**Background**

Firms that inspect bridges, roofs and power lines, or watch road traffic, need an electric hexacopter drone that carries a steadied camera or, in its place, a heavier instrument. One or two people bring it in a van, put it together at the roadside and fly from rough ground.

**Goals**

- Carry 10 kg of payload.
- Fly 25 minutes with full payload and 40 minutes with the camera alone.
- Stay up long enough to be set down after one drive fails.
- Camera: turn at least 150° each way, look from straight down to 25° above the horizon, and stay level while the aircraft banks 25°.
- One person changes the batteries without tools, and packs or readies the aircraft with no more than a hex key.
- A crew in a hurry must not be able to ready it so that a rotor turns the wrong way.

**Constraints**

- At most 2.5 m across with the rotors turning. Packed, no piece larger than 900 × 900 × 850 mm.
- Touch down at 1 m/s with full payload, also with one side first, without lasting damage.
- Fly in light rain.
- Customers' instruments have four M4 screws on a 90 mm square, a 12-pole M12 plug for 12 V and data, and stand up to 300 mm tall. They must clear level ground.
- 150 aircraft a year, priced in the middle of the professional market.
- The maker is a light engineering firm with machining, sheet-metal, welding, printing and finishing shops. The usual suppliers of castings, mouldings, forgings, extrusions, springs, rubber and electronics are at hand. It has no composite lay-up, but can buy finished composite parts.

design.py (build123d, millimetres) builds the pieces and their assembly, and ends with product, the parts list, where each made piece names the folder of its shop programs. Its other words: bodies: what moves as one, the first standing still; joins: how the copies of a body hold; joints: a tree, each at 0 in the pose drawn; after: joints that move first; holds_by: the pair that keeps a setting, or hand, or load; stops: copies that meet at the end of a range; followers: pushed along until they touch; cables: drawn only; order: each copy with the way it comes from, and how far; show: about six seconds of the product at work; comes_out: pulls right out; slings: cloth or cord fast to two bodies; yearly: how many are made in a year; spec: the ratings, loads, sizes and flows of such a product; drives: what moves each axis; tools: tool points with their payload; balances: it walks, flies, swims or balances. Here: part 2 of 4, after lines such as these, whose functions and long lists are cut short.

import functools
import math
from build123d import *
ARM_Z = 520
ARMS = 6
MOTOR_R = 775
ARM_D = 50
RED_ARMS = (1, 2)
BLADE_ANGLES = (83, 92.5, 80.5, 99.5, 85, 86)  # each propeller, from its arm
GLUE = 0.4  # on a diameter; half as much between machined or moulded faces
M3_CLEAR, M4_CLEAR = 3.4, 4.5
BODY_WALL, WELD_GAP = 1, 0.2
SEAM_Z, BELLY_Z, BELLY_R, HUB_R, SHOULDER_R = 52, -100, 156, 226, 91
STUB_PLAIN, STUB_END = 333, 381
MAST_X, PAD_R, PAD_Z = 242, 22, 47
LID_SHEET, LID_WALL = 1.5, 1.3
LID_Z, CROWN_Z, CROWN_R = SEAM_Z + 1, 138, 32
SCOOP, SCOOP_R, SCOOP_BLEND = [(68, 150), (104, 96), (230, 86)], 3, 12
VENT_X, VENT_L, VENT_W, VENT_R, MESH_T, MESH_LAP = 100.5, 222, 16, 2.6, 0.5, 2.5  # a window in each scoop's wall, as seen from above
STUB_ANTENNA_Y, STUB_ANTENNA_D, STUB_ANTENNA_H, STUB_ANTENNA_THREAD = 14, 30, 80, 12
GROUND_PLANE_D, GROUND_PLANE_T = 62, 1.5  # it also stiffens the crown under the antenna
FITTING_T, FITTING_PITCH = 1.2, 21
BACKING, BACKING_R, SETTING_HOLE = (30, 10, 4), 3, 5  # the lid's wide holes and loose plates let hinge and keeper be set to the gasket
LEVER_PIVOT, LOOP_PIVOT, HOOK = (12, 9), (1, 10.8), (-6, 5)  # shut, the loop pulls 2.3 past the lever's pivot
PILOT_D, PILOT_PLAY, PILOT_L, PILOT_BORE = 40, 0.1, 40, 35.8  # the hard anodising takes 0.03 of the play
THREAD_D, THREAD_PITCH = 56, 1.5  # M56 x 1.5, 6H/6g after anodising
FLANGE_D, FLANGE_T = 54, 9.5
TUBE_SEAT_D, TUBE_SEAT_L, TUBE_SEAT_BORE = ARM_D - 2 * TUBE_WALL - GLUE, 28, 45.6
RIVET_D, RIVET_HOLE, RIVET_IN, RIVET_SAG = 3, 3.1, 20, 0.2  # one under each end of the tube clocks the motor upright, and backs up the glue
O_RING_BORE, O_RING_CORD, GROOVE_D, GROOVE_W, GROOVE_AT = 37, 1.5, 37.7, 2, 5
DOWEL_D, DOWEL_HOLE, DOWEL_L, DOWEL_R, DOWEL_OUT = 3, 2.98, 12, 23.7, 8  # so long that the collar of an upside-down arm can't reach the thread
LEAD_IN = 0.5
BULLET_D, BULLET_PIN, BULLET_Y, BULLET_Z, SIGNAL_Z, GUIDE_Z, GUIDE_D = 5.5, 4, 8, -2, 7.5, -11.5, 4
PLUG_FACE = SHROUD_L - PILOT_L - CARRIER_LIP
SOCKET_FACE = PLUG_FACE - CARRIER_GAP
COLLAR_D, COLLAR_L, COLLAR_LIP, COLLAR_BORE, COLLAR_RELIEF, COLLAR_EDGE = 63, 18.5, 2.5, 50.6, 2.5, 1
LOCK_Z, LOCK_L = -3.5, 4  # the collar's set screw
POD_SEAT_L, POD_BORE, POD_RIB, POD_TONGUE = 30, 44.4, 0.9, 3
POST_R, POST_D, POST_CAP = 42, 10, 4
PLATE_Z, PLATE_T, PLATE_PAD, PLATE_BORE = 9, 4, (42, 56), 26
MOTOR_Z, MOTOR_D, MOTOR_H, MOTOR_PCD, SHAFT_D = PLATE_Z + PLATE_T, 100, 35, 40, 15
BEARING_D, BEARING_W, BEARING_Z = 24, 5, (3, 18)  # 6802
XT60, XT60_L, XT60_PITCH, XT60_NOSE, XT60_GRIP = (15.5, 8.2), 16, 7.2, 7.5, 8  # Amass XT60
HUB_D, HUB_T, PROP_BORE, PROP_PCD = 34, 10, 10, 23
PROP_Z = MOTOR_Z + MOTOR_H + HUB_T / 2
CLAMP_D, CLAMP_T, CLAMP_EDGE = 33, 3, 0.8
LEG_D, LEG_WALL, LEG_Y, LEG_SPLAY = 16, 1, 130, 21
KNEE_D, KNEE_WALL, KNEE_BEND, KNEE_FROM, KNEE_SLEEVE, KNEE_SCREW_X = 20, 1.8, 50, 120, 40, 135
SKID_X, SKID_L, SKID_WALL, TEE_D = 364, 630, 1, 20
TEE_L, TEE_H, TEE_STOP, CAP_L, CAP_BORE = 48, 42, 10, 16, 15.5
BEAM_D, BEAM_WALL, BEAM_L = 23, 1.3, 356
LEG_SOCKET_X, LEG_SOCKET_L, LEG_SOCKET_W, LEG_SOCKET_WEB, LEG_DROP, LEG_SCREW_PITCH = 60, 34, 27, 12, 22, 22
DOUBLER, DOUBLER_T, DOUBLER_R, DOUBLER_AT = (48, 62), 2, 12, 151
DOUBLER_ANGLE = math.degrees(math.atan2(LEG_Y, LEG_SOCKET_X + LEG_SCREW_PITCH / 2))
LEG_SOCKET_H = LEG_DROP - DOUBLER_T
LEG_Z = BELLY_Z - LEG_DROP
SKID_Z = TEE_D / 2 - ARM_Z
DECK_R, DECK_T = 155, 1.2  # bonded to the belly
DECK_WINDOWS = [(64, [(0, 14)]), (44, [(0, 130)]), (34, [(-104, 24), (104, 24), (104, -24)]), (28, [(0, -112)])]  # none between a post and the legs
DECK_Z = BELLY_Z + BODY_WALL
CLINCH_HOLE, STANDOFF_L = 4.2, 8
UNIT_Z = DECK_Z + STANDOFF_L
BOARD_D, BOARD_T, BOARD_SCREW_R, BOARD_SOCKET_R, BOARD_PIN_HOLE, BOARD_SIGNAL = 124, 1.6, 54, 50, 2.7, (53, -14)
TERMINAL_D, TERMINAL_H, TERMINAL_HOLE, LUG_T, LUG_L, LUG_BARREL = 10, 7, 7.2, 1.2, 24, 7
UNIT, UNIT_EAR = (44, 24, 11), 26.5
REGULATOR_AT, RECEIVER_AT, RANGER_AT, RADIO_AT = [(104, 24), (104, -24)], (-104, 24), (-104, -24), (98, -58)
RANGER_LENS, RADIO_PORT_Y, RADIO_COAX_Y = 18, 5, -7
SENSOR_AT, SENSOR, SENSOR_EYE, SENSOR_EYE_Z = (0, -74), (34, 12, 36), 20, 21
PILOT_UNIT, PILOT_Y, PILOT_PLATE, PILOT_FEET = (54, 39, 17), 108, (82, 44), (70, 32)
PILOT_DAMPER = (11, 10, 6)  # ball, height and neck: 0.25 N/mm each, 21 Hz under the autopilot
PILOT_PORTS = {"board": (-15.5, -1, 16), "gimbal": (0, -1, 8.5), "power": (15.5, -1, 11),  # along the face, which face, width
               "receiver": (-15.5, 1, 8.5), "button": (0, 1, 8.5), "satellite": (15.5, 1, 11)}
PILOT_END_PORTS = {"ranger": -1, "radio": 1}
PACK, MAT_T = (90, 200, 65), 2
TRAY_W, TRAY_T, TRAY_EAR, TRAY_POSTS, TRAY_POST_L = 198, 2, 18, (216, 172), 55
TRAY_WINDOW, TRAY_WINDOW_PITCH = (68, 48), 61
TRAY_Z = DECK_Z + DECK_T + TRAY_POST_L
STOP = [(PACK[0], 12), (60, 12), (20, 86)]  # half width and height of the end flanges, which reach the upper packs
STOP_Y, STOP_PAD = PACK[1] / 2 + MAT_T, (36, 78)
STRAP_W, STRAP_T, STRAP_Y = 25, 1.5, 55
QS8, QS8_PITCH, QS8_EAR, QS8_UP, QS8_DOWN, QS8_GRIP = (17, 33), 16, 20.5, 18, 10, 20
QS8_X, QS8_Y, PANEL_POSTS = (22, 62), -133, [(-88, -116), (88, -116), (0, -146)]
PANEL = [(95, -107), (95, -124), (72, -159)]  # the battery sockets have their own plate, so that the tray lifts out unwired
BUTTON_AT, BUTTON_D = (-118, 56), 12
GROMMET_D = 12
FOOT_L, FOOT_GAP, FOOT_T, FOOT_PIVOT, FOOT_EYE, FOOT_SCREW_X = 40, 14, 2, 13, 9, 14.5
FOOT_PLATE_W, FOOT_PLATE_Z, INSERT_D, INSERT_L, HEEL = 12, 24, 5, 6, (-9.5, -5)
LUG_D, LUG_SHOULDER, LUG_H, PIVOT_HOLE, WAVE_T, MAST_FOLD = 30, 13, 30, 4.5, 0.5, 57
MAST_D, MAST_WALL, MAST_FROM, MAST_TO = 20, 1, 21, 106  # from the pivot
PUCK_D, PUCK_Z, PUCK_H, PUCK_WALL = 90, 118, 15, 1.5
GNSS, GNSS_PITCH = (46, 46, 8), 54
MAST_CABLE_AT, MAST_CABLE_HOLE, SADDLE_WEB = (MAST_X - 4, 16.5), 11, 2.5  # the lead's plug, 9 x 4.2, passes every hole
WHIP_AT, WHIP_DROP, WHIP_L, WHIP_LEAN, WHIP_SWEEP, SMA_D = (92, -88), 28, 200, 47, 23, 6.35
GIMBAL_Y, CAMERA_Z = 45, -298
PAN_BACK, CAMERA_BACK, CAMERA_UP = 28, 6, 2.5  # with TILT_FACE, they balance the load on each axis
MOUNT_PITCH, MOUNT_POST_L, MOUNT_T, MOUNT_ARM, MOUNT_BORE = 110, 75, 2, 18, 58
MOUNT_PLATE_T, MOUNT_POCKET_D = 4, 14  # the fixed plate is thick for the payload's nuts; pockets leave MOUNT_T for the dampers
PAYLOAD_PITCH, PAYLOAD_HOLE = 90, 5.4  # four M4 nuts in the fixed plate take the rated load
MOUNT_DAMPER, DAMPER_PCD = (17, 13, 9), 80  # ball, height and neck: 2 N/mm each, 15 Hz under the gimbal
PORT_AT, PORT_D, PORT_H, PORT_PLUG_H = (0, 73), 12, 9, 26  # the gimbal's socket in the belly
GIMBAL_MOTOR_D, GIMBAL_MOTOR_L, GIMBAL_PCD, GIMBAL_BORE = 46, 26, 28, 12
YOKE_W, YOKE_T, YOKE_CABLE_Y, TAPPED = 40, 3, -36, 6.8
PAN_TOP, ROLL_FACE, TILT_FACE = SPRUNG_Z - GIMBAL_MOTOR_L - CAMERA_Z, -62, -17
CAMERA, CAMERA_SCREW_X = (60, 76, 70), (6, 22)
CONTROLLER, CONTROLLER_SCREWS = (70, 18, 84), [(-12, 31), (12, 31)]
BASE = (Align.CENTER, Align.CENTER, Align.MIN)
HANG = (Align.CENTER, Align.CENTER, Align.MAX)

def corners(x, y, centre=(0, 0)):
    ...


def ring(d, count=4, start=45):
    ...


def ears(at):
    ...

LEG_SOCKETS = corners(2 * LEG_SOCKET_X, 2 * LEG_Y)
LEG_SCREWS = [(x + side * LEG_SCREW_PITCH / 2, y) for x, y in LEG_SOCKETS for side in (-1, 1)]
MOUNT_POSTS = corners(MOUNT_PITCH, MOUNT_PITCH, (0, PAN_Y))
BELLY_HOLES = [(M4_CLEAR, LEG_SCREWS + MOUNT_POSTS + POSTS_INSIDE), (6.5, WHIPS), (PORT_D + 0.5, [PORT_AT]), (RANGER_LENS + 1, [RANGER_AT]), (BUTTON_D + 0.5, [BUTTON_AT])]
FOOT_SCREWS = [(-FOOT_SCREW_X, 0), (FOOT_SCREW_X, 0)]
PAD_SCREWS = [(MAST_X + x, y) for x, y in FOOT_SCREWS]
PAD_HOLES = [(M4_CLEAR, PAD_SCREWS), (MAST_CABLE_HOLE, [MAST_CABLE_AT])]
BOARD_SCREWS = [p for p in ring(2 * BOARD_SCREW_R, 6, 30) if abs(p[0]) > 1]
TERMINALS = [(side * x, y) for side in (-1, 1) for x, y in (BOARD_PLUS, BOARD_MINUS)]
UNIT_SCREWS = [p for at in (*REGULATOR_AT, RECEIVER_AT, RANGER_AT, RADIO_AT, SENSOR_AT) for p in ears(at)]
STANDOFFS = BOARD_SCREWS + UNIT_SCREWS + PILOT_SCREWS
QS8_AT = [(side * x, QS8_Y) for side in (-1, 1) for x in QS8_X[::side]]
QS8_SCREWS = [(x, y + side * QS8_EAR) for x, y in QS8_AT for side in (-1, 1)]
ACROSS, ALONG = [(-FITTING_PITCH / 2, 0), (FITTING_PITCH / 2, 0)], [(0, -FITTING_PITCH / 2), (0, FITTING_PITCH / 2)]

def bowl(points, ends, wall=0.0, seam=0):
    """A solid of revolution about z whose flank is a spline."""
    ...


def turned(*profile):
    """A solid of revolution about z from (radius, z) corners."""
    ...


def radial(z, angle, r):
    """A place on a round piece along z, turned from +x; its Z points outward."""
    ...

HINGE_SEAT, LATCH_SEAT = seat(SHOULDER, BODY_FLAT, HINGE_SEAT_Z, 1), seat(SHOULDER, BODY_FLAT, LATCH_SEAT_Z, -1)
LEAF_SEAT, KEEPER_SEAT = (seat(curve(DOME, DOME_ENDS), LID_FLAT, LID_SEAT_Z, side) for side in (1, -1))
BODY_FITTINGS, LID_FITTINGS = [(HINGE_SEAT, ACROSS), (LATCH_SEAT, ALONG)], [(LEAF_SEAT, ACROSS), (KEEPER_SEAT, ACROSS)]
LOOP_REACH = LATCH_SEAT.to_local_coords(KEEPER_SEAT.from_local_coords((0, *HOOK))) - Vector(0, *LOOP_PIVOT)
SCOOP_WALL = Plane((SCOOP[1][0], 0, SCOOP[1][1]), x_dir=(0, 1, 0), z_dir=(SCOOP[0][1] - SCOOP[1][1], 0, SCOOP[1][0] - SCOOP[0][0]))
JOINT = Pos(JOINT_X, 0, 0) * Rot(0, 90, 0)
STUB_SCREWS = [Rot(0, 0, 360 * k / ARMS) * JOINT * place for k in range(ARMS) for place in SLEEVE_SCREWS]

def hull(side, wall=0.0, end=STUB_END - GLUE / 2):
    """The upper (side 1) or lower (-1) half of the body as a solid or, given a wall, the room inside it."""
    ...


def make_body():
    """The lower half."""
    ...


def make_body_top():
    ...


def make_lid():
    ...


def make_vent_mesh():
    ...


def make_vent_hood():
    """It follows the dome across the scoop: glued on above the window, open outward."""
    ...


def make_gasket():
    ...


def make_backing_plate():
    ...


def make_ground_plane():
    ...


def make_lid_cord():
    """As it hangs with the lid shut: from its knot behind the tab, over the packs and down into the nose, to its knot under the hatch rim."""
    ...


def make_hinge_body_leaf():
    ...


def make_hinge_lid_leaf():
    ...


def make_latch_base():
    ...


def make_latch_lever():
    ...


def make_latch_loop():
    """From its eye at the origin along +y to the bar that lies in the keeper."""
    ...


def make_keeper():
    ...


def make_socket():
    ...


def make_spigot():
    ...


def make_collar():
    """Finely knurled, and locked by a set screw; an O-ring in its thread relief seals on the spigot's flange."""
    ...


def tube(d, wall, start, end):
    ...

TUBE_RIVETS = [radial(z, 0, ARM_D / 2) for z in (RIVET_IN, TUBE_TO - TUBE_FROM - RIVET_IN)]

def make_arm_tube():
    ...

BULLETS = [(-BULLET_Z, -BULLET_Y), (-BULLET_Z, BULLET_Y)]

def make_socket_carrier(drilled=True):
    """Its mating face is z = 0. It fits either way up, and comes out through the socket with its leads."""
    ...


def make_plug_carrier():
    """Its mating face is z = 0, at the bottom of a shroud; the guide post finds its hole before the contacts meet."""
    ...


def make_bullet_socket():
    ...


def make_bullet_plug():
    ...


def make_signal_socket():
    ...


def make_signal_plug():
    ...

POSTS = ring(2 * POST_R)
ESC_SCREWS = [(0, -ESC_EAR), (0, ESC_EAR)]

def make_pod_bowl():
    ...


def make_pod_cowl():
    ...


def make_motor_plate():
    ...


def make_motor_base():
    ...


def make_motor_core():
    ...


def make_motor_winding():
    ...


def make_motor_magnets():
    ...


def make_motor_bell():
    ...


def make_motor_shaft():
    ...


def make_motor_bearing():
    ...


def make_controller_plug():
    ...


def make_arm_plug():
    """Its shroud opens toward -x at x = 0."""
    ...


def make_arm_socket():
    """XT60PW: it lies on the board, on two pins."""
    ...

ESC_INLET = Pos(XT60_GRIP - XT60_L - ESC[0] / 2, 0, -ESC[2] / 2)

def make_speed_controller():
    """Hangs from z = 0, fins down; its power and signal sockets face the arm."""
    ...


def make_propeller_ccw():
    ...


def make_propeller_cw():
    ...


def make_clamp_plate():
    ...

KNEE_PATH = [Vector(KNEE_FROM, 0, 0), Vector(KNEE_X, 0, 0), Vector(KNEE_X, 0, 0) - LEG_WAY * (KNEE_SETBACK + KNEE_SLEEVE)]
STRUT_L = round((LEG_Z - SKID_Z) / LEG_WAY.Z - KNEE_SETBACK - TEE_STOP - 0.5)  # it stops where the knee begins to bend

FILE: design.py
def make_knee():
    with BuildPart() as part:
        with BuildLine() as path:
            FilletPolyline(*KNEE_PATH, radius=KNEE_BEND)
        with BuildSketch(Plane.YZ.offset(KNEE_FROM)):
            Circle(KNEE_D / 2)
            Circle(KNEE_D / 2 - KNEE_WALL, mode=Mode.SUBTRACT)
        sweep(path=path.line)
        with Locations((KNEE_SCREW_X, 0, 0)):  # across the neutral axis
            Cylinder(M4_CLEAR / 2, 2 * KNEE_D, rotation=(90, 0, 0), mode=Mode.SUBTRACT)
    return part.part


def make_strut():
    return tube(LEG_D, LEG_WALL, 0, STRUT_L)


def make_skid():
    return tube(LEG_D, SKID_WALL, -SKID_L / 2, SKID_L / 2)


def make_cross_tube():
    with BuildPart() as part:
        add(tube(BEAM_D, BEAM_WALL, -BEAM_L / 2, BEAM_L / 2))
        with Locations(*[Location((0, 0, side * KNEE_SCREW_X), (90, 0, 0)) for side in (-1, 1)]):
            Cylinder(M4_CLEAR / 2, 2 * BEAM_D, mode=Mode.SUBTRACT)
    return part.part


def leg_socket_outline():
    w, web = LEG_SOCKET_W / 2, LEG_SOCKET_WEB / 2
    half = [(w, -w), (w, w - web), (web, w + 1), (web, LEG_SOCKET_H)]
    with BuildSketch(mode=Mode.PRIVATE) as outline:
        Polygon(*half, *[(-x, y) for x, y in half[::-1]], align=None)
        fillet([v for v in outline.vertices() if v.Y < LEG_SOCKET_H - 1], 8)
    return outline.sketch


def make_leg_socket():
    """The cross tube runs along z; +y lies against the doubler."""
    with BuildPart() as part:
        extrude(leg_socket_outline(), LEG_SOCKET_L / 2, both=True)
        Hole((BEAM_D + GLUE / 2) / 2)
        chamfer(part.edges(Select.LAST).filter_by(GeomType.CIRCLE), LEAD_IN)
        with Locations(*[Location((0, 0, k * LEG_SCREW_PITCH / 2), (-90, 0, 0)) for k in (-1, 1)]):
            Cylinder(2, LEG_SOCKET_H, align=BASE, mode=Mode.SUBTRACT)  # M4
    return part.part


def belly(skin=0.0):
    """The belly and its rounded edge as a solid, with a skin laid on it."""
    with BuildPart(mode=Mode.PRIVATE) as part:
        with BuildSketch(Plane.XZ.rotated((0, 0, 180))):
            with BuildLine():
                arc = EllipticalCenterArc((BELLY_R, 0), HUB_R - BELLY_R + skin, skin - BELLY_Z, start_angle=-90, arc_size=90)
                Polyline(arc @ 1, (0, 0), (0, BELLY_Z - skin), arc @ 0)
            make_face()
        revolve(axis=Axis.Z)
    return part.part


def doubler_outline(stock=0.0):
    """Along x from the body's axis. It has the holes of a leg socket and of a panel post on both sides, so that it fits all four places."""
    screws = [Vector(abs(x), abs(y)).rotate(Axis.Z, -DOUBLER_ANGLE) for x, y in LEG_SCREWS[:2] + PANEL_POSTS[:1]]
    with BuildSketch(mode=Mode.PRIVATE) as outline:
        with Locations((DOUBLER_AT, 0)):
            RectangleRounded(DOUBLER[0] + 2 * stock, DOUBLER[1] + 2 * stock, DOUBLER_R + stock)
        with Locations(*screws):
            Circle(M4_CLEAR / 2, mode=Mode.SUBTRACT)
        mirror(about=Plane.XZ, mode=Mode.INTERSECT)
    return outline.sketch


def make_leg_doubler():
    """Bonded to the belly, it carries a leg's load past the deck's edge into the curved wall."""
    with BuildPart() as part:
        extrude(doubler_outline(), BELLY_Z - 2 * DOUBLER_T)
        add(belly(DOUBLER_T), mode=Mode.INTERSECT)
        add(belly(), mode=Mode.SUBTRACT)
    return part.part


def make_tee():
    """The skid runs along y, the strut along z."""
    bore = (LEG_D + GLUE) / 2
    with BuildPart() as part:
        Cylinder(TEE_D / 2, TEE_L, rotation=(90, 0, 0))
        add(turned((0, 0), (TEE_D / 2 - 0.2, 0), (TEE_D / 2 - 0.2, TEE_H - 1), (TEE_D / 2 - 0.6, TEE_H), (0, TEE_H)))
        with BuildSketch(Plane.YZ):
            Polygon((TEE_L / 2 - 1, 0), (TEE_L / 2 - 1, TEE_D / 2), (TEE_D / 2 + 3, TEE_D), (bore, TEE_H - 3), (0, TEE_H - 3), (0, 0), align=None)
            mirror(about=Plane.YZ)
        extrude(amount=2, both=True)
        Cylinder(bore, TEE_L, rotation=(90, 0, 0), mode=Mode.SUBTRACT)
        add(turned((0, TEE_STOP), (bore, TEE_STOP), (bore, TEE_H - LEAD_IN), (bore + 0.3, TEE_H), (0, TEE_H)), mode=Mode.SUBTRACT)
    return part.part


def make_skid_cap():
    return turned((0, 0), (CAP_BORE / 2, 0), (CAP_BORE / 2, 3 - CAP_L), (TEE_D / 2 - 0.5, 3 - CAP_L), (TEE_D / 2, 5 - CAP_L), (TEE_D / 2, 0.5), (TEE_D / 2 - 2.5, 3), (0, 3))


# ---------------------------------------------------------------- inside the body

def deck_outline():
    with BuildSketch(mode=Mode.PRIVATE) as outline:
        Circle(DECK_R)
        for d, places in BELLY_HOLES + DECK_WINDOWS:
            with Locations(*places):
                Circle(d / 2, mode=Mode.SUBTRACT)
    return outline.sketch


def make_deck():
    with BuildPart() as part:
        extrude(deck_outline(), DECK_T)
        with Locations(*STANDOFFS):
            Hole(CLINCH_HOLE / 2)
    return part.part


def tray_outline():
    """The floor, up to where the end flanges begin to bend."""
    with BuildSketch(mode=Mode.PRIVATE) as outline:
        Rectangle(2 * STOP[0][0], 2 * (STOP_Y - TRAY_T))
        Rectangle(TRAY_W, TRAY_POSTS[1] + TRAY_EAR)
        with GridLocations(0, TRAY_POSTS[1], 1, 2):
            SlotCenterToCenter(TRAY_POSTS[0], TRAY_EAR)
        with GridLocations(PACK[0], TRAY_WINDOW_PITCH, 2, 3):
            RectangleRounded(*TRAY_WINDOW, 8, mode=Mode.SUBTRACT)
        with GridLocations(2 * PACK[0] + STRAP_T + 1, 2 * STRAP_Y, 2, 2):
            SlotOverall(STRAP_W + 4, 3.5, rotation=90, mode=Mode.SUBTRACT)
        with Locations(*corners(*TRAY_POSTS)):
            Circle(M4_CLEAR / 2, mode=Mode.SUBTRACT)
    return outline.sketch


def stop_outline(foot):
    """An end flange, from the height foot up."""
    half = [(STOP[0][0], foot), *STOP]
    with BuildSketch(mode=Mode.PRIVATE) as outline:
        Polygon(*half, *[(-x, z) for x, z in half[::-1]], align=None)
        fillet([v for v in outline.vertices() if v.Y > foot + 1], 6)
    return outline.sketch


def make_tray():
    t = TRAY_T
    with BuildPart() as part:
        extrude(tray_outline(), t)
        with BuildSketch(Plane.YZ):
            with Locations((t - STOP_Y, 2 * t)):
                Circle(2 * t)
                Circle(t, mode=Mode.SUBTRACT)
                Rectangle(2 * t, 2 * t, align=Align.MAX, mode=Mode.INTERSECT)
        bend = extrude(amount=STOP[0][0], both=True)
        mirror([bend, extrude(Plane.XZ.offset(STOP_Y) * stop_outline(2 * t), t, dir=(0, -1, 0))], Plane.XZ)
    return part.part


def socket_panel_outline():
    with BuildSketch(mode=Mode.PRIVATE) as outline:
        Polygon(*PANEL[::-1], *[(-x, y) for x, y in PANEL], align=None)
        fillet(outline.vertices(), 6)
        with Locations(*QS8_AT):
            RectangleRounded(QS8[0] + 0.6, QS8[1] + 0.6, 1, mode=Mode.SUBTRACT)
        with Locations(*PANEL_POSTS):
            Circle(M4_CLEAR / 2, mode=Mode.SUBTRACT)
    return outline.sketch


def make_socket_panel():
    with BuildPart() as part:
        extrude(socket_panel_outline(), TRAY_T)
        with Locations(*QS8_SCREWS):
            Hole(CLINCH_HOLE / 2)
    return part.part


def pilot_plate_outline():
    with BuildSketch(mode=Mode.PRIVATE) as outline:
        RectangleRounded(*PILOT_PLATE, 6)
        RectangleRounded(40, 26, 6, mode=Mode.SUBTRACT)
        with Locations(*corners(*PILOT_FEET)):
            Circle(PILOT_DAMPER[2] / 2, mode=Mode.SUBTRACT)
        with Locations(*ears((0, 0))):
            Circle(M3_CLEAR / 2, mode=Mode.SUBTRACT)
    return outline.sketch


def make_autopilot_plate():
    """One under the dampers, one on them."""
    with BuildPart() as part:
        extrude(pilot_plate_outline(), DECK_T)
    return part.part


def make_power_board():
    with BuildPart() as part:
        Cylinder(BOARD_D / 2, BOARD_T, align=BASE)
        with Locations(*BOARD_SCREWS):
            Hole(1.6)
        with Locations(*TERMINALS):
            Hole(TERMINAL_HOLE / 2)
        with PolarLocations(BOARD_SOCKET_R, ARMS), GridLocations(0, XT60_PITCH, 1, 2):
            Hole(BOARD_PIN_HOLE / 2)
    return part.part


def make_board_terminal():
    r = TERMINAL_HOLE / 2 - 0.1
    return turned((2.5, -BOARD_T), (r, -BOARD_T), (r, 0), (TERMINAL_D / 2, 0), (TERMINAL_D / 2, TERMINAL_H), (2.5, TERMINAL_H))


def make_ring_lug():
    """Its barrel points along +x."""
    with BuildPart() as part:
        with BuildSketch():
            Circle(TERMINAL_D / 2)
            Rectangle(LUG_L / 2, LUG_BARREL - 1, align=(Align.MIN, Align.CENTER))
            Circle(2.65, mode=Mode.SUBTRACT)
        extrude(amount=LUG_T)
        with BuildSketch(Plane.YZ.offset(LUG_L)):
            with Locations((0, LUG_BARREL / 2)):
                Circle(LUG_BARREL / 2)
        extrude(amount=-LUG_L / 2 - 1)
    return part.part


def make_autopilot():
    with BuildPart() as part:
        Box(*PILOT_UNIT, align=BASE)
        fillet(part.edges().filter_by(Axis.Z), 3)
        chamfer(part.edges().group_by(Axis.Z)[-1], 1)
        for x, face, width in PILOT_PORTS.values():  # JST GH, one for each lead
            with Locations((x, face * PILOT_UNIT[1] / 2, 10)):
                Box(width, 2, 4.5)
        with Locations(*[(end * PILOT_UNIT[0] / 2, 0, 10) for end in PILOT_END_PORTS.values()]):
            Box(2, 11, 4.5)
    return part.part


def unit_ears():
    with BuildSketch(mode=Mode.PRIVATE) as outline:
        SlotCenterToCenter(2 * UNIT_EAR, 8)
        with Locations(*ears((0, 0))):
            Circle(M3_CLEAR / 2, mode=Mode.SUBTRACT)
    return outline.sketch


def unit(lens=False, fins=False, coax=False):
    """A cased unit with two ears and two keyed sockets on top; the radio has two MMCX sockets besides."""
    with BuildPart() as part:
        Box(*UNIT, align=BASE)
        fillet(part.edges().filter_by(Axis.Z), 2)
        extrude(unit_ears(), 1.5)
        with Locations((0, coax * RADIO_PORT_Y, UNIT[2])), GridLocations(UNIT[0] - 10, 0, 2, 1):
            Box(5, 12, 2, align=BASE)
        if coax:
            with Locations((0, RADIO_COAX_Y, UNIT[2])), GridLocations(UNIT[0] - 10, 0, 2, 1):
                Cylinder(2, 2, align=BASE)
        if fins:
            with Locations((0, 0, UNIT[2])), GridLocations(4, 0, 6, 1):
                Box(2, UNIT[1], 3, align=HANG, mode=Mode.SUBTRACT)
        if lens:
            Cylinder(RANGER_LENS / 2, UNIT_Z - BELLY_Z + 1, align=HANG)
    return part.part


def make_current_sensor():
    with BuildPart() as part:
        Box(*SENSOR, align=BASE)
        fillet(part.edges().filter_by(Axis.Y).group_by(Axis.Z)[-1], 10)
        with Locations(Location((0, 0, SENSOR_EYE_Z), (90, 0, 0))):
            Hole(SENSOR_EYE / 2)
        extrude(unit_ears(), 1.5)
    return part.part


def make_pack():
    with BuildPart() as part:
        Box(*PACK, align=BASE)
        fillet(part.edges().filter_by(Axis.Y), 4)
    return part.part


def make_battery_mat():
    """One under each layer of packs, against slipping."""
    with BuildPart() as part:
        with BuildSketch():
            RectangleRounded(2 * PACK[0], PACK[1], 6)
            with GridLocations(PACK[0], TRAY_WINDOW_PITCH, 2, 3):
                RectangleRounded(TRAY_WINDOW[0] - 6, TRAY_WINDOW[1] - 6, 6, mode=Mode.SUBTRACT)
        extrude(amount=MAT_T)
    return part.part


def make_stop_pad():
    with BuildPart() as part:
        Box(*STOP_PAD, MAT_T, align=BASE)
    return part.part


def grommet(panel, hole=GROMMET_D, bore=GROMMET_D - 4):
    r = hole / 2
    return turned((bore / 2, -1.5), (r + 1.2, -1.5), (r + 1.5, 0), (r, 0), (r, panel), (r + 1, panel), (r + 0.2, panel + 1.5), (bore / 2, panel + 1.5))


def make_strap():
    low, high = -TRAY_T, 2 * (MAT_T + PACK[2])
    with BuildPart() as part:
        with BuildSketch(Plane.XZ):
            with Locations((0, (low + high) / 2)):
                RectangleRounded(2 * (PACK[0] + STRAP_T), high - low + 2 * STRAP_T, 2)
                RectangleRounded(2 * PACK[0], high - low, 0.5, mode=Mode.SUBTRACT)
            with Locations((PACK[0] / 2, high + STRAP_T)):
                Rectangle(60, STRAP_T, align=(Align.CENTER, Align.MIN))
        extrude(amount=STRAP_W / 2, both=True)
    return part.part


def qs8_outline(less=0.0):
    with BuildSketch(mode=Mode.PRIVATE) as outline:
        Rectangle(QS8[0] - less, QS8[1] - less)
        chamfer(outline.vertices().group_by(Axis.Y)[0], 4 - less / 4)
        fillet(outline.vertices().group_by(Axis.Y)[-1], 2)
    return outline.sketch


def make_battery_socket():
    """QS8 panel socket; its flange lies on z = 0."""
    with BuildPart() as part:
        extrude(qs8_outline().moved(Pos(0, 0, QS8_UP)), -QS8_UP - 4)
        with BuildSketch():
            RectangleRounded(QS8[0] + 4, 2 * QS8_EAR + 8, 4)
            with GridLocations(0, 2 * QS8_EAR, 1, 2):
                Circle(M3_CLEAR / 2, mode=Mode.SUBTRACT)
        extrude(amount=3)
        extrude(qs8_outline(3).moved(Pos(0, 0, QS8_UP)), -14, mode=Mode.SUBTRACT)
        with GridLocations(0, QS8_PITCH, 1, 2):
            Cylinder(4, QS8_DOWN, align=HANG)
    return part.part


def make_battery_plug():
    """QS8-S anti-spark plug; z = 0 is its shoulder."""
    with BuildPart() as part:
        extrude(qs8_outline(), QS8_GRIP)
        extrude(qs8_outline(2.95), -13.5)
    return part.part


def make_gimbal_socket():
    """M12 panel socket, from its shoulder at z = 0."""
    r = PORT_D / 2
    return turned((0, 13), (r, 13), (r, 0), (r + 2, 0), (r + 2, -PORT_H), (r, -PORT_H), (r, -1), (0, -1))


def make_gimbal_plug():
    """M12 angle plug with a turning ring; its lead leaves toward -y."""
    r = PORT_D / 2
    with BuildPart() as part:
        add(turned((0, PORT_H - 2), (r, PORT_H - 2), (r, 0), (r + 1.5, 0), (r + 1.5, -9), (r, -10), (r, 1 - PORT_PLUG_H), (r - 1, -PORT_PLUG_H), (0, -PORT_PLUG_H)))
        with Locations(Location((0, 0, r - PORT_PLUG_H), (90, 0, 0))):
            Cone(r - 1, r - 2, 20, align=BASE)
    return part.part


def make_arming_button():
    r = BUTTON_D / 2
    with BuildPart() as part:
        add(turned((0, -13), (r, -13), (r, 0), (r + 1.5, 0), (r + 1, 1.5), (r - 2, 1.5), (r - 2, 4), (0, 4)))
        with Locations((0, 0, -13)), GridLocations(4, 0, 2, 1):
            Box(2, 0.6, 4, align=HANG)
    return part.part


# ---------------------------------------------------------------- antennas; the mast's pieces lie about its pivot

FOOT_SLOPE = math.radians(40)
FOOT_CHEEK = [(FOOT_L / 2, -FOOT_PIVOT), (FOOT_L / 2, (FOOT_EYE - FOOT_L / 2 * math.sin(FOOT_SLOPE)) / math.cos(FOOT_SLOPE)),
              (FOOT_EYE * math.sin(FOOT_SLOPE), FOOT_EYE * math.cos(FOOT_SLOPE))]


def make_mast_foot():
    floor, side = -FOOT_PIVOT, FOOT_GAP / 2 + FOOT_T
    with BuildPart() as part:
        with BuildSketch(Plane.YZ):
            with Locations((0, floor)):
                RectangleRounded(2 * side, 80, 2 * FOOT_T, align=(Align.CENTER, Align.MIN))
            with Locations((0, floor + FOOT_T)):
                RectangleRounded(FOOT_GAP, 70, FOOT_T, align=(Align.CENTER, Align.MIN), mode=Mode.SUBTRACT)
        extrude(amount=FOOT_L / 2, both=True)
        with BuildSketch(Plane.XZ):
            Polygon(*FOOT_CHEEK, *[(-x, z) for x, z in FOOT_CHEEK[::-1]], align=None)
            Circle(FOOT_EYE)
            Circle(PIVOT_HOLE / 2, mode=Mode.SUBTRACT)
        extrude(amount=side, both=True, mode=Mode.INTERSECT)
        with Locations(*[(x, y, floor) for x, y in FOOT_SCREWS]):
            Cylinder(M4_CLEAR / 2, FOOT_T, align=BASE, mode=Mode.SUBTRACT)
    return part.part


def make_mast_saddle():
    """A level seat for the foot on the stub's curved skin."""
    with BuildPart() as part:
        with BuildSketch(Plane.XY.offset(PAD_Z)):
            with Locations((MAST_X, 0)):
                Circle(PAD_R)
            with Locations(MAST_CABLE_AT):
                Circle(MAST_CABLE_HOLE / 2 + 4)
            for d, places in PAD_HOLES:
                with Locations(*places):
                    Circle(d / 2, mode=Mode.SUBTRACT)
        extrude(amount=1 - PAD_Z)
        with Locations((*MAST_CABLE_AT, PAD_Z - SADDLE_WEB)):
            Cylinder(MAST_CABLE_HOLE / 2 + 2, PAD_Z, align=HANG, mode=Mode.SUBTRACT)
        add(hull(1), mode=Mode.SUBTRACT)
    return part.part


def make_foot_plate():
    """It lies against the inside of the skin, under the saddle."""
    with BuildPart() as part:
        with BuildSketch(Plane.XY.offset(FOOT_PLATE_Z)):
            with Locations((MAST_X, 0)):
                SlotCenterToCenter(2 * FOOT_SCREW_X, FOOT_PLATE_W)
            with Locations(*PAD_SCREWS):
                Circle(M4_CLEAR / 2, mode=Mode.SUBTRACT)
        extrude(amount=PAD_Z - FOOT_PLATE_Z)
        with Locations(*[(x, y, FOOT_PLATE_Z) for x, y in PAD_SCREWS]):
            Cylinder(INSERT_D / 2, INSERT_L, align=BASE, mode=Mode.SUBTRACT)
        add(hull(1, BODY_WALL, STUB_END + 1), mode=Mode.INTERSECT)
    return part.part


def make_mast_lug():
    """Drawn as clamped between the foot's cheeks, which spring to suit it."""
    heel, top = FOOT_T - FOOT_PIVOT, LUG_SHOULDER + LUG_H
    with BuildPart() as part:
        add(turned((0, LUG_SHOULDER), (LUG_D / 2 - 1, LUG_SHOULDER), (LUG_D / 2, LUG_SHOULDER + 1), (LUG_D / 2, top - 13), (LUG_D / 2 - 1.5, top - 12),
                   (LUG_D / 2 - 1.5, top - 10), (LUG_D / 2, top - 9), (LUG_D / 2, top - 2), (LUG_D / 2 - 2, top), (0, top)))
        with BuildSketch(Plane.XZ):
            Circle(8)
            Polygon((8, 0), (8, LUG_SHOULDER), (-8, LUG_SHOULDER), (HEEL[0], heel), (HEEL[1], heel), align=None)
            Circle(PIVOT_HOLE / 2, mode=Mode.SUBTRACT)
        extrude(amount=FOOT_GAP / 2, both=True)
        with Locations((0, 0, heel)):  # the heel clears the foot's bends
            Box(20, FOOT_GAP, FOOT_T, align=BASE, mode=Mode.SUBTRACT)
        with Locations((sum(HEEL) / 2, 0, heel)):
            Box(HEEL[1] - HEEL[0], FOOT_GAP - 2 * FOOT_T, FOOT_T, align=BASE)
        with Locations((0, 0, top)):
            CounterSinkHole((MAST_D + GLUE) / 2, MAST_D / 2 + LEAD_IN, top - MAST_FROM, 90)
        with Locations(Location((0, 0, MAST_FROM + 6), (0, 0, 110)) * Rot(0, 135, 0)):  # cable outlet
            Cylinder(MAST_CABLE_HOLE / 2, LUG_D, align=BASE, mode=Mode.SUBTRACT)
    return part.part


def make_mast():
    return tube(MAST_D, MAST_WALL, MAST_FROM, MAST_TO)


GNSS_SCREWS = [(-GNSS_PITCH / 2, 0), (GNSS_PITCH / 2, 0)]


def make_antenna_dish():
    r, w, floor = PUCK_D / 2, PUCK_WALL, PUCK_Z - 10
    bore = (MAST_D + GLUE) / 2
    with BuildPart() as part:
        add(turned((bore, MAST_TO - 10), (bore + w, MAST_TO - 10), (bore + w + 1, floor - w - 1), (r - 12, floor - w + 1), (r - 4, PUCK_Z - 6), (r, PUCK_Z - 1), (r, PUCK_Z),
                   (r - w - 0.7, PUCK_Z), (r - w - 0.7, PUCK_Z + 1.5), (r - 2 * w - 0.7, PUCK_Z + 1.5), (r - 2 * w - 0.7, PUCK_Z - 2), (r - 5, PUCK_Z - 4.7), (r - 12.5, floor + 1),
                   (bore - 2, floor), (bore - 2, MAST_TO), (bore, MAST_TO)))
        with Locations(*[(x, y, PUCK_Z - 2) for x, y in GNSS_SCREWS]):
            Cylinder(3.2, 8, align=HANG)
            Hole(0.85, 6)
    return part.part


def make_antenna_cap():
    flank, ends = [(4, PUCK_Z + PUCK_H), (22, PUCK_Z + PUCK_H - 1.5), (38, PUCK_Z + 8), (PUCK_D / 2, PUCK_Z)], [(1, 0), (0.1, -1)]
    with BuildPart() as part:
        add(bowl(flank, ends))
        add(bowl(flank, ends, PUCK_WALL), mode=Mode.SUBTRACT)
    return part.part


def make_satellite_receiver():
    with BuildPart() as part:
        with BuildSketch():
            RectangleRounded(*GNSS[:2], 4)
            SlotCenterToCenter(GNSS_PITCH, 8)
            with Locations(*GNSS_SCREWS):
                Circle(1.25, mode=Mode.SUBTRACT)
        extrude(amount=1.6)
        Box(35, 35, GNSS[2], align=BASE)
        Box(10, 5, 3, align=HANG)
    return part.part


def make_stub_antenna():
    r, h, m = STUB_ANTENNA_D / 2, STUB_ANTENNA_H, STUB_ANTENNA_THREAD / 2
    return turned((0, -12), (m, -12), (m, 0), (r + 1, 0), (r + 1, 17), (r, 18), (r, 20), (r + 0.5, 21), (r - 1, h - 3), (r - 2, h - 1), (r - 4, h), (0, h))


def make_whip_antenna():
    """A knuckle antenna on its SMA bulkhead; z = 0 is its shoulder, and it leans toward +x."""
    with BuildPart() as part:
        add(turned((0, 13), (SMA_D / 2, 13), (SMA_D / 2, 0), (5.5, 0), (5.5, -8), (6.5, -9), (6.5, -WHIP_DROP), (0, -WHIP_DROP)))
        with Locations((0, 0, -WHIP_DROP)):
            Sphere(7)
        with Locations(Location((0, 0, -WHIP_DROP), (0, 180 - WHIP_LEAN, 0))):
            add(turned((0, 0), (6.2, 0), (6.2, 65), (1.8, WHIP_L - 1), (1, WHIP_L), (0, WHIP_L)))
    return part.part


# ---------------------------------------------------------------- payload mount and gimbal; the camera lies about the point where the roll and tilt axes cross

GIMBAL_SCREWS = ring(GIMBAL_PCD)


def motor_face():
    with BuildSketch(mode=Mode.PRIVATE) as holes:
        Circle(GIMBAL_BORE / 2)
        with Locations(*GIMBAL_SCREWS):
            Circle(M3_CLEAR / 2)
    return holes.sketch


def mount_plate_outline():
    with BuildSketch(mode=Mode.PRIVATE) as outline:
        Circle((DAMPER_PCD + MOUNT_ARM) / 2)
        for angle in (45, -45):
            SlotCenterToCenter(MOUNT_PITCH * math.sqrt(2), MOUNT_ARM, rotation=angle)
        fillet([v for v in outline.vertices() if Vector(v).length < MOUNT_PITCH / 2 and min(abs(v.X), abs(v.Y)) > 1], 12)
        Circle(MOUNT_BORE / 2, mode=Mode.SUBTRACT)
        for d, places in ((M4_CLEAR, corners(MOUNT_PITCH, MOUNT_PITCH)), (MOUNT_DAMPER[2], ring(DAMPER_PCD, 4, 0))):
            with Locations(*places):
                Circle(d / 2, mode=Mode.SUBTRACT)
    return outline.sketch


def make_mount_plate():
    """Fixed to the posts. The pan motor hangs through it."""
    with BuildPart() as part:
        extrude(mount_plate_outline(), MOUNT_PLATE_T)
        with Locations(*ring(DAMPER_PCD, 4, 0)):
            Cylinder(MOUNT_POCKET_D / 2, MOUNT_PLATE_T - MOUNT_T, align=BASE, mode=Mode.SUBTRACT)
        with Locations(*corners(PAYLOAD_PITCH, PAYLOAD_PITCH)):
            Hole(PAYLOAD_HOLE / 2)
    return part.part


def gimbal_plate_outline():
    with BuildSketch(mode=Mode.PRIVATE) as outline:
        Circle(GIMBAL_MOTOR_D / 2)
        for angle in (0, 90):
            SlotCenterToCenter(DAMPER_PCD, MOUNT_ARM, rotation=angle)
        add(motor_face(), mode=Mode.SUBTRACT)
        with Locations(*ring(DAMPER_PCD, 4, 0)):
            Circle(MOUNT_DAMPER[2] / 2, mode=Mode.SUBTRACT)
    return outline.sketch


def make_gimbal_plate():
    """It stands on the dampers above the mount plate, and is too wide to fall through it."""
    with BuildPart() as part:
        extrude(gimbal_plate_outline(), MOUNT_T)
    return part.part


def angle_bracket(first, second, first_holes, second_holes):
    """A bent strip with round ends. Its inner faces lie on z = 0 and x = 0; first and second are the distances along x and z to the centres of its ends."""
    t, r = YOKE_T, YOKE_W / 2
    with BuildPart() as part:
        with BuildSketch(Plane.XZ) as side:
            Polygon((0, 0), (0, second), (-t, second), (-t, -t), (first, -t), (first, 0), align=None)
            fillet(side.vertices().sort_by_distance((-t, -t))[0], 2 * t)
            fillet(side.vertices().sort_by_distance((0, 0))[0], t)
        extrude(amount=r, both=True)
        for face, holes in ((Plane((first, 0, -t)), first_holes), (Plane((-t, 0, second), x_dir=(0, 0, 1), z_dir=(1, 0, 0)), second_holes)):
            with Locations(face):
                Cylinder(r, t, align=BASE)
                for d, places in holes:
                    with Locations(*places):
                        Cylinder(d / 2, t, align=BASE, mode=Mode.SUBTRACT)
    return part.part


MOTOR_HOLES = [(GIMBAL_BORE, [(0, 0)]), (M3_CLEAR, GIMBAL_SCREWS)]
PAN_YOKE = (GIMBAL_MOTOR_L - ROLL_FACE - PAN_BACK, PAN_TOP - YOKE_T, MOTOR_HOLES + [(20, [(-36, 0)])],
            MOTOR_HOLES + [(M3_CLEAR, [(-z, x) for x, z in CONTROLLER_SCREWS]), (20, [(-68, 0)])])
ROLL_YOKE = (GIMBAL_MOTOR_L - TILT_FACE, -ROLL_FACE - YOKE_T, MOTOR_HOLES, MOTOR_HOLES + [(GROMMET_D, [(YOKE_CABLE_Y, 0)])])
CRADLE = (CAMERA_SCREW_X[1] - TILT_FACE - YOKE_T, CAMERA[2] / 2 - CAMERA_UP, [(M3_CLEAR, [(CAMERA_SCREW_X[0] - CAMERA_SCREW_X[1], 0), (0, 0)])], MOTOR_HOLES)


def make_pan_yoke():
    return angle_bracket(*PAN_YOKE)


def make_roll_yoke():
    return angle_bracket(*ROLL_YOKE)


def make_cradle():
    return angle_bracket(*CRADLE)


def make_gimbal_stator():
    """Its mounting face is z = 0."""
    r = GIMBAL_MOTOR_D / 2
    with BuildPart() as part:
        add(turned((4, 0), (r - 1, 0), (r, 1), (r, 8), (r - 3.5, 8), (r - 3.5, 18), (6, 18), (6, 24), (4, 24)))
        with Locations(*GIMBAL_SCREWS):
            Cylinder(1.5, TAPPED, align=BASE, mode=Mode.SUBTRACT)
    return part.part


def make_gimbal_rotor():
    r, top = GIMBAL_MOTOR_D / 2, GIMBAL_MOTOR_L
    with BuildPart() as part:
        add(turned((4, top), (4, 24.05), (6.03, 24.05), (6.03, 18.5), (r - 3, 18.5), (r - 3, 8.5), (r, 8.5), (r, top - 1), (r - 1, top)))
        with Locations(*[(x, y, top) for x, y in GIMBAL_SCREWS]):
            Hole(1.5, TAPPED)
    return part.part


def make_camera():
    left = TILT_FACE + YOKE_T
    with BuildPart() as part:
        with Locations((left + CAMERA[0] / 2, -CAMERA_BACK, CAMERA_UP)):
            Box(*CAMERA)
            fillet(part.edges().filter_by(Axis.X), 12)
            chamfer(part.edges().group_by(Axis.X)[0] + part.edges().group_by(Axis.X)[-1], 2.5)
            with Locations(Location((0, CAMERA[1] / 2, 0), (-90, 0, 0))):
                add(turned((0, 0), (22, 0), (22, 12), (24, 13), (24, 28), (21, 28), (19, 24), (0, 26)))
        with Locations(Location((left, 0, 0), (0, 90, 0))):
            Cylinder(GIMBAL_PCD / 2 + 4, 3, align=BASE, mode=Mode.SUBTRACT)
        with Locations(*[(x, 0, -CRADLE[1]) for x in CAMERA_SCREW_X]):
            Cylinder(1.5, TAPPED, align=BASE, mode=Mode.SUBTRACT)
    return part.part


def make_gimbal_controller():
    """Its mounting face is y = 0, about the roll axis."""
    with BuildPart() as part:
        with BuildSketch(Plane.XZ):
            RectangleRounded(CONTROLLER[0], CONTROLLER[2], 16)
        extrude(amount=CONTROLLER[1])
        chamfer(part.edges().group_by(Axis.Y)[0], 4)
        with Locations((0, -CONTROLLER[1], 0)), GridLocations(7, 0, 5, 1):
            Box(3, 4, CONTROLLER[2] - 30, mode=Mode.SUBTRACT)
        Cylinder(GIMBAL_PCD / 2 + 4, 3, rotation=(90, 0, 0), align=BASE, mode=Mode.SUBTRACT)
        with Locations(*[Location((x, 0, z), (90, 0, 0)) for x, z in CONTROLLER_SCREWS]):
            Cylinder(1.5, TAPPED, align=BASE, mode=Mode.SUBTRACT)
    return part.part


# ---------------------------------------------------------------- standard parts

def screw(d, length, head):
    """head: its (radius, z) corners from the shank outward."""
    top = head[-1][1]
    with BuildPart() as part:
        add(turned((0, -length), (0.38 * d, -length), (d / 2, 0.12 * d - length), *head, (0, top)))
        with BuildSketch(Plane.XY.offset(top)):
            RegularPolygon(0.32 * d, 6, major_radius=False)
        extrude(amount=-0.35 * d, mode=Mode.SUBTRACT)
    return part.part


def button_screw(d, length):
    return screw(d, length, [(d / 2, 0), (0.95 * d, 0), (0.95 * d, 0.08 * d), (0.8 * d, 0.32 * d), (0.42 * d, 0.55 * d)])


def cap_screw(d, length):
    r = {3: 2.75, 4: 3.5}[d]
    return screw(d, length, [(d / 2, 0), (r, 0), (r, 0.9 * d), (r - 0.1 * d, d)])


def sunk_screw(d, length):
    return screw(d, length, [(d / 2, -0.62 * d), (1.12 * d, 0)])


def hexagon(flats, height, d, depth=None):
    """A nut, or a spacer that is tapped to depth from both ends."""
    with BuildPart() as part:
        with BuildSketch():
            RegularPolygon(flats / 2, 6, major_radius=False)
        extrude(amount=height)
        with Locations((0, 0, 0), (0, 0, height)):
            Hole(d / 2, depth or height)
    return part.part

def damper_ball(d, height, neck, plate):
    """A hollow ball that buttons into a hole in each of two plates, whose inner faces are z = 0 and z = height."""
    r, n, wall = d / 2, neck / 2, neck / 6
    lip = [(n + wall, 0), (n, 0), (n, -plate), (n + wall, -plate), (n, -plate - 1.5), (n - wall, -plate - 1.5), (n - wall, 0)]
    with BuildPart() as part:
        with BuildSketch(Plane.XZ):
            with BuildLine():
                for end, inward in ((0, 1), (height, -1)):
                    Polyline(*[(x, end + inward * z) for x, z in lip])
                ThreePointArc((n + wall, 0), (r, height / 2), (n + wall, height))
                ThreePointArc((n - wall, 0), (r - wall, height / 2), (n - wall, height))
            make_face()
        revolve(axis=Axis.Z)
    return part.part


def rivet(grip):
    r = RIVET_D / 2
    head = [(r, 0), (1.75 * r, 0), (1.5 * r, 0.7 * r), (0.8 * r, 1.1 * r), (0, 1.2 * r)]
    return turned(*[(x, -grip - z) for x, z in head[::-1]], *head)


def make_lock_screw():
    return screw(3, LOCK_L, [(1.5, -0.3), (1.2, 0)])


def rubber_ring(bore):
    with BuildPart() as part:
        Torus((bore + O_RING_CORD) / 2, O_RING_CORD / 2)
    return part.part


def make_dowel():
    r = DOWEL_D / 2
    return turned((0, 0), (r - 0.3, 0), (r, 0.3), (r, DOWEL_L - 0.3), (r - 0.3, DOWEL_L), (0, DOWEL_L))


def clinch_nut(d, hole, body, height):
    return turned((d / 2, -0.9), (hole / 2, -0.9), (hole / 2, 0), (body / 2, 0), (body / 2, height), (d / 2, height))


def make_knurled_nut():
    return turned((2, 0), (4, 0), (4, 5.2), (8, 5.2), (8, 9.2), (2, 9.2))


# ---------------------------------------------------------------- where things lie

AIR = Pos(0, 0, ARM_Z)
FLIP = Rot(180, 0, 0)
ARM_AT = [AIR * Rot(0, 0, 360 * k / ARMS) for k in range(ARMS)]
JOINT_AT = [arm * JOINT for arm in ARM_AT]
CONTACTS_AT = [joint * Rot(0, 0, 180 * (k % 2)) for k, joint in enumerate(JOINT_AT)]  # upside down for anticlockwise rotors: an arm of the other spin stops on its guide post
POD_AT = [arm * Pos(MOTOR_R, 0, 0) for arm in ARM_AT]
MOTOR_AT = [pod * Pos(0, 0, MOTOR_Z) for pod in POD_AT]
ROTOR_AT = [pod * Rot(0, 0, angle) for pod, angle in zip(POD_AT, BLADE_ANGLES)]
SIDES = [AIR, AIR * Rot(0, 0, 180)]
LEG_AT = [side * Pos(0, y, 0) for side in SIDES for y in (-LEG_Y, LEG_Y)]
SKID_AT = [side * Pos(SKID_X, 0, SKID_Z) for side in SIDES]
MAST_AT = AIR * Pos(MAST_X, 0, PAD_Z + FOOT_PIVOT)
GIMBAL_AT = AIR * Pos(0, GIMBAL_Y, CAMERA_Z)
PAN_AT = GIMBAL_AT * Pos(0, -PAN_BACK, PAN_TOP + GIMBAL_MOTOR_L) * FLIP
ROLL_AT = GIMBAL_AT * Pos(0, ROLL_FACE - GIMBAL_MOTOR_L, 0) * Rot(-90, 0, 0)
TILT_AT = GIMBAL_AT * Pos(TILT_FACE - GIMBAL_MOTOR_L, 0, 0) * Rot(0, 90, 0)
GIMBAL_MOTORS = [(PAN_AT, MOUNT_T), (ROLL_AT, YOKE_T), (TILT_AT, YOKE_T)]
CONTROLLER_Y = ROLL_FACE - GIMBAL_MOTOR_L - YOKE_T
FITTINGS = [(AIR * flat.location, places, wall) for fittings, wall in ((BODY_FITTINGS, BODY_WALL), (LID_FITTINGS, LID_WALL)) for flat, places in fittings]
LATCH_AT = AIR * LATCH_SEAT.location
TRAY_TOP, DECK_TOP, BOARD_TOP = TRAY_Z + TRAY_T, DECK_Z + DECK_T, UNIT_Z + BOARD_T
PILOT_Z = UNIT_Z + PILOT_DAMPER[1] + 2 * DECK_T
PACKS = [(side * PACK[0] / 2, layer) for side, layer in ((-1, 0), (-1, 1), (1, 1), (1, 0))]
LAYER_Z = [TRAY_TOP + layer * (MAT_T + PACK[2]) for layer in range(2)]
QS8_PLACES = [AIR * Pos(x, y, TRAY_TOP) * Rot(0, 0, 180 * (abs(x) > QS8_X[0])) for x, y in QS8_AT]
OUTLET = Pos(BOARD_SOCKET_R + XT60_GRIP, 0, BOARD_TOP + XT60[1] / 2)
LUGS = [Pos(x, y, BOARD_TOP + TERMINAL_H) * Rot(0, 0, angle) for (x, y), angle in zip(TERMINALS, (-90, -135, -90, -45))]
KNEE_SCREW_AT = [side * Pos(KNEE_SCREW_X, y, LEG_Z) * Rot(-math.copysign(90, y), 0, 0) for side in SIDES for y in (-LEG_Y, LEG_Y)]
MESH_AT = SCOOP_WALL.location * Pos(0, (SCOOP[1][0] - VENT_X - LID_WALL * SCOOP_WALL.z_dir.X) / SCOOP_WALL.z_dir.Z, -LID_WALL - MESH_T)


def at(places, z, frame=AIR):
    return [frame * Pos(x, y, z) for x, y in places]


def point(frame, p=(0, 0, 0)):
    return [round(v, 3) for v in (frame * Pos(*p)).position]


def way(frame, v):
    return [round(c, 5) for c in ((frame * Pos(*v)).position - frame.position).normalized()]


if __name__ == "__main__":
    socket, spigot, collar, arm_tube, o_ring, dowel = make_socket(), make_spigot(), make_collar(), make_arm_tube(), rubber_ring(O_RING_BORE), make_dowel()
    socket_carrier, plug_carrier, bullet_socket, bullet_plug = make_socket_carrier(), make_plug_carrier(), make_bullet_socket(), make_bullet_plug()
    signal_socket, signal_plug, motor_plate, controller = make_signal_socket(), make_signal_plug(), make_motor_plate(), make_speed_controller()
    pod_bowl, pod_cowl, stop_pad, collar_ring, lock_screw = make_pod_bowl(), make_pod_cowl(), make_stop_pad(), rubber_ring(FLANGE_D), make_lock_screw()
    spigot_rivet, pod_rivet = (rivet((ARM_D - bore) / 2 + RIVET_SAG) for bore in (TUBE_SEAT_BORE, POD_BORE))
    base, core, winding, bearing = make_motor_base(), make_motor_core(), make_motor_winding(), make_motor_bearing()
    bell, magnets, shaft, clamp = make_motor_bell(), make_motor_magnets(), make_motor_shaft(), make_clamp_plate()
    cw, ccw, knee, strut, skid, tee, cap = make_propeller_cw(), make_propeller_ccw(), make_knee(), make_strut(), make_skid(), make_tee(), make_skid_cap()
    leg_socket, cross_tube, backing, whip, pack, strap = make_leg_socket(), make_cross_tube(), make_backing_plate(), make_whip_antenna(), make_pack(), make_strap()
    battery_socket, battery_plug, stator, rotor = make_battery_socket(), make_battery_plug(), make_gimbal_stator(), make_gimbal_rotor()
    arm_socket, arm_plug, controller_plug, terminal, lug = make_arm_socket(), make_arm_plug(), make_controller_plug(), make_board_terminal(), make_ring_lug()
    mesh, hood, mat, pilot_plate, doubler = make_vent_mesh(), make_vent_hood(), make_battery_mat(), make_autopilot_plate(), make_leg_doubler()
    m3x5, m3x6, m3x8, m3x20 = (button_screw(3, length) for length in (5, 6, 8, 20))
    m4x8, m4x10, m4x12, m4x25, m4x30 = (button_screw(4, length) for length in (8, 10, 12, 25, 30))
    post_screw, motor_screw, lug_screw, leg_nut, panel_nut = cap_screw(3, 8), sunk_screw(4, 12), button_screw(5, 8), hexagon(7, 5, 4), hexagon(16, 2, BUTTON_D)
    socket_nut, payload_nut, insert = clinch_nut(3, CLINCH_HOLE, 6.3, 1.5), clinch_nut(4, PAYLOAD_HOLE, 7.9, 2), tube(INSERT_D, (INSERT_D - 4) / 2, -INSERT_L, 0)
    standoff, regulator, sma_nut = tube(CLINCH_HOLE, (CLINCH_HOLE - 3) / 2, 0, STANDOFF_L), unit(fins=True), hexagon(8, 2, SMA_D)
    tray_post, mount_post = hexagon(7, TRAY_POST_L, 4, 12), hexagon(7, MOUNT_POST_L, 4, 12)
    pilot_damper, mount_damper = damper_ball(*PILOT_DAMPER, DECK_T), damper_ball(*MOUNT_DAMPER, MOUNT_T)
    tapping = screw(2.2, 6.5, [(1.1, 0), (2.1, 0), (2.1, 1), (1.4, 1.8)])
    assembly = Compound(children=[
        AIR * make_body(),  # Body-1
        AIR * make_body_top(),  # Body top-1
        AIR * make_lid(),  # Lid-1
        *[side * MESH_AT * mesh for side in SIDES],  # Vent mesh
        *[side * hood for side in SIDES],  # Vent hood
        AIR * make_gasket(),  # Gasket-1
        AIR * make_lid_cord(),  # Lid cord-1
        *[flat * Pos(0, 0, -wall - BACKING[2]) * Rot(0, 0, 90 * (places is ALONG)) * backing for flat, places, wall in FITTINGS],  # Backing plate
        *[p * m3x6 for flat, places, _ in FITTINGS[:2] for p in at(places, FITTING_T, flat)],  # Fitting screw
        *[p * m3x6 for flat, places, _ in FITTINGS[2:] for p in at(places, FITTING_T, flat)],  # Lid screw
        AIR * HINGE_SEAT.location * make_hinge_body_leaf(),  # Hinge body leaf-1
        AIR * LEAF_SEAT.location * make_hinge_lid_leaf(),  # Hinge lid leaf-1
        LATCH_AT * make_latch_base(),  # Latch base-1
        LATCH_AT * make_latch_lever(),  # Latch lever-1
        LATCH_AT * Pos(0, *LOOP_PIVOT) * Rot(math.degrees(math.atan2(LOOP_REACH.Z, LOOP_REACH.Y)), 0, 0) * make_latch_loop(),  # Latch loop-1
        AIR * KEEPER_SEAT.location * make_keeper(),  # Keeper-1
        AIR * Pos(0, STUB_ANTENNA_Y, CROWN_Z) * make_stub_antenna(),  # Stub antenna-1
        AIR * Pos(0, 0, CROWN_Z - LID_WALL - GROUND_PLANE_T) * make_ground_plane(),  # Ground plane-1
        AIR * Pos(0, STUB_ANTENNA_Y, CROWN_Z - LID_WALL - GROUND_PLANE_T) * FLIP * hexagon(18, 6, STUB_ANTENNA_THREAD),  # Antenna nut-1
        *[joint * socket for joint in JOINT_AT],  # Socket
        *[joint * Pos(-DOWEL_R, 0, DOWEL_OUT - DOWEL_L) * dowel for joint in JOINT_AT],  # Dowel
        *[AIR * place * m3x8 for place in STUB_SCREWS],  # Stub screw
        *[place * Pos(0, 0, SOCKET_FACE) * socket_carrier for place in CONTACTS_AT],  # Socket carrier
        *[p * bullet_socket for place in CONTACTS_AT for p in at(BULLETS, SOCKET_FACE, place)],  # Bullet socket
        *[place * Pos(-SIGNAL_Z, 0, SOCKET_FACE) * signal_socket for place in CONTACTS_AT],  # Signal socket
        *[joint * spigot for joint in JOINT_AT],  # Spigot
        *[joint * Pos(0, 0, GROOVE_AT + GROOVE_W / 2 - PILOT_L) * o_ring for joint in JOINT_AT],  # O-ring
        *[place * Pos(0, 0, PLUG_FACE) * plug_carrier for place in CONTACTS_AT],  # Plug carrier
        *[p * bullet_plug for place in CONTACTS_AT for p in at(BULLETS, PLUG_FACE, place)],  # Bullet plug
        *[place * Pos(-SIGNAL_Z, 0, PLUG_FACE) * signal_plug for place in CONTACTS_AT],  # Signal plug
        *[JOINT_AT[k] * collar for k in RED_ARMS],  # Red collar
        *[JOINT_AT[k] * collar for k in range(ARMS) if k not in RED_ARMS],  # Black collar
        *[joint * Pos(0, 0, FLANGE_T - COLLAR_RELIEF / 2) * collar_ring for joint in JOINT_AT],  # Collar ring
        *[joint * radial(LOCK_Z, 0, THREAD_D / 2 + LOCK_L) * lock_screw for joint in JOINT_AT],  # Collar screw
        *[joint * Pos(0, 0, FLANGE_T) * arm_tube for joint in JOINT_AT],  # Arm tube
        *[joint * Pos(0, 0, FLANGE_T) * TUBE_RIVETS[0] * spigot_rivet for joint in JOINT_AT],  # Spigot rivet
        *[joint * Pos(0, 0, FLANGE_T) * TUBE_RIVETS[1] * pod_rivet for joint in JOINT_AT],  # Pod rivet
        *[place * pod_bowl for place in POD_AT],  # Pod bowl
        *[place * pod_cowl for place in POD_AT],  # Pod cowl
        *[place * Pos(0, 0, PLATE_Z) * motor_plate for place in POD_AT],  # Motor plate
        *[p * FLIP * post_screw for place in POD_AT for p in at(POSTS, PLATE_Z - POST_CAP, place)],  # Pod screw
        *[p * FLIP * motor_screw for place in POD_AT for p in at(ring(MOTOR_PCD), PLATE_Z, place)],  # Motor screw
        *[place * Pos(0, 0, PLATE_Z) * controller for place in POD_AT],  # Speed controller
        *[place * Pos(0, 0, PLATE_Z) * ESC_INLET * controller_plug for place in POD_AT],  # Controller plug
        *[p * FLIP * m3x5 for place in POD_AT for p in at(ESC_SCREWS, PLATE_Z - 2, place)],  # Controller screw
        *[place * base for place in MOTOR_AT],  # Motor base
        *[place * core for place in MOTOR_AT],  # Motor core
        *[place * winding for place in MOTOR_AT],  # Motor winding
        *[place * Pos(0, 0, z) * bearing for place in MOTOR_AT for z in BEARING_Z],  # Motor bearing
        *[place * Pos(0, 0, MOTOR_Z) * shaft for place in ROTOR_AT],  # Motor shaft
        *[place * Pos(0, 0, MOTOR_Z) * bell for place in ROTOR_AT],  # Motor bell
        *[place * Pos(0, 0, MOTOR_Z) * magnets for place in ROTOR_AT],  # Motor magnets
        *[place * Pos(0, 0, PROP_Z) * cw for place in ROTOR_AT[0::2]],  # Propeller CW
        *[place * Pos(0, 0, PROP_Z) * ccw for place in ROTOR_AT[1::2]],  # Propeller CCW
        *[place * Pos(0, 0, PROP_Z + HUB_T / 2) * clamp for place in ROTOR_AT],  # Clamp plate
        *[p * m3x20 for place in ROTOR_AT for p in at(ring(PROP_PCD), PROP_Z + HUB_T / 2 + CLAMP_T, place)],  # Propeller screw
        *[p * Rot(0, 90, 0) * cross_tube for p in at([(0, -LEG_Y), (0, LEG_Y)], LEG_Z)],  # Cross tube
        *[side * Rot(0, 0, end * DOUBLER_ANGLE) * doubler for side in SIDES for end in (-1, 1)],  # Leg doubler
        *[p * Rot(90, 90, 0) * leg_socket for p in at(LEG_SOCKETS, LEG_Z)],  # Leg socket
        *[p * m4x12 for p in at(LEG_SCREWS + MOUNT_POSTS, DECK_TOP)],  # Deck screw
        *[place * Pos(0, 0, BEAM_D / 2) * m4x30 for place in KNEE_SCREW_AT],  # Leg screw
        *[place * FLIP * Pos(0, 0, BEAM_D / 2) * leg_nut for place in KNEE_SCREW_AT],  # Leg nut
        *[leg * Pos(0, 0, LEG_Z) * knee for leg in LEG_AT],  # Knee
        *[leg * Pos(SKID_X, 0, SKID_Z) * Rot(0, -LEG_SPLAY, 0) * Pos(0, 0, TEE_STOP) * strut for leg in LEG_AT],  # Strut
        *[leg * Pos(SKID_X, 0, SKID_Z) * Rot(0, -LEG_SPLAY, 0) * tee for leg in LEG_AT],  # Tee
        *[place * Rot(90, 0, 0) * skid for place in SKID_AT],  # Skid
        *[place * Rot(90 * end, 0, 0) * Pos(0, 0, SKID_L / 2) * cap for place in SKID_AT for end in (1, -1)],  # Skid cap
        AIR * Pos(0, 0, DECK_Z) * make_deck(),  # Deck-1
        *[p * standoff for p in at(STANDOFFS, DECK_Z)],  # Standoff
        AIR * Pos(0, 0, UNIT_Z) * make_power_board(),  # Power board-1
        *[p * terminal for p in at(TERMINALS, BOARD_TOP)],  # Board terminal
        *[AIR * place * lug for place in LUGS],  # Ring lug
        *[AIR * place * Pos(0, 0, LUG_T) * lug_screw for place in LUGS],  # Lug screw
        *[arm * OUTLET * arm_socket for arm in ARM_AT],  # Arm socket
        *[arm * OUTLET * arm_plug for arm in ARM_AT],  # Arm plug
        *[p * m3x6 for p in at(BOARD_SCREWS, BOARD_TOP) + at(UNIT_SCREWS, UNIT_Z + 1.5)],  # Unit screw
        AIR * Pos(*REGULATOR_AT[0], UNIT_Z) * regulator,  # Regulator 5 V-1
        AIR * Pos(*REGULATOR_AT[1], UNIT_Z) * regulator,  # Regulator 12 V-1
        AIR * Pos(*RECEIVER_AT, UNIT_Z) * unit(),  # Control receiver-1
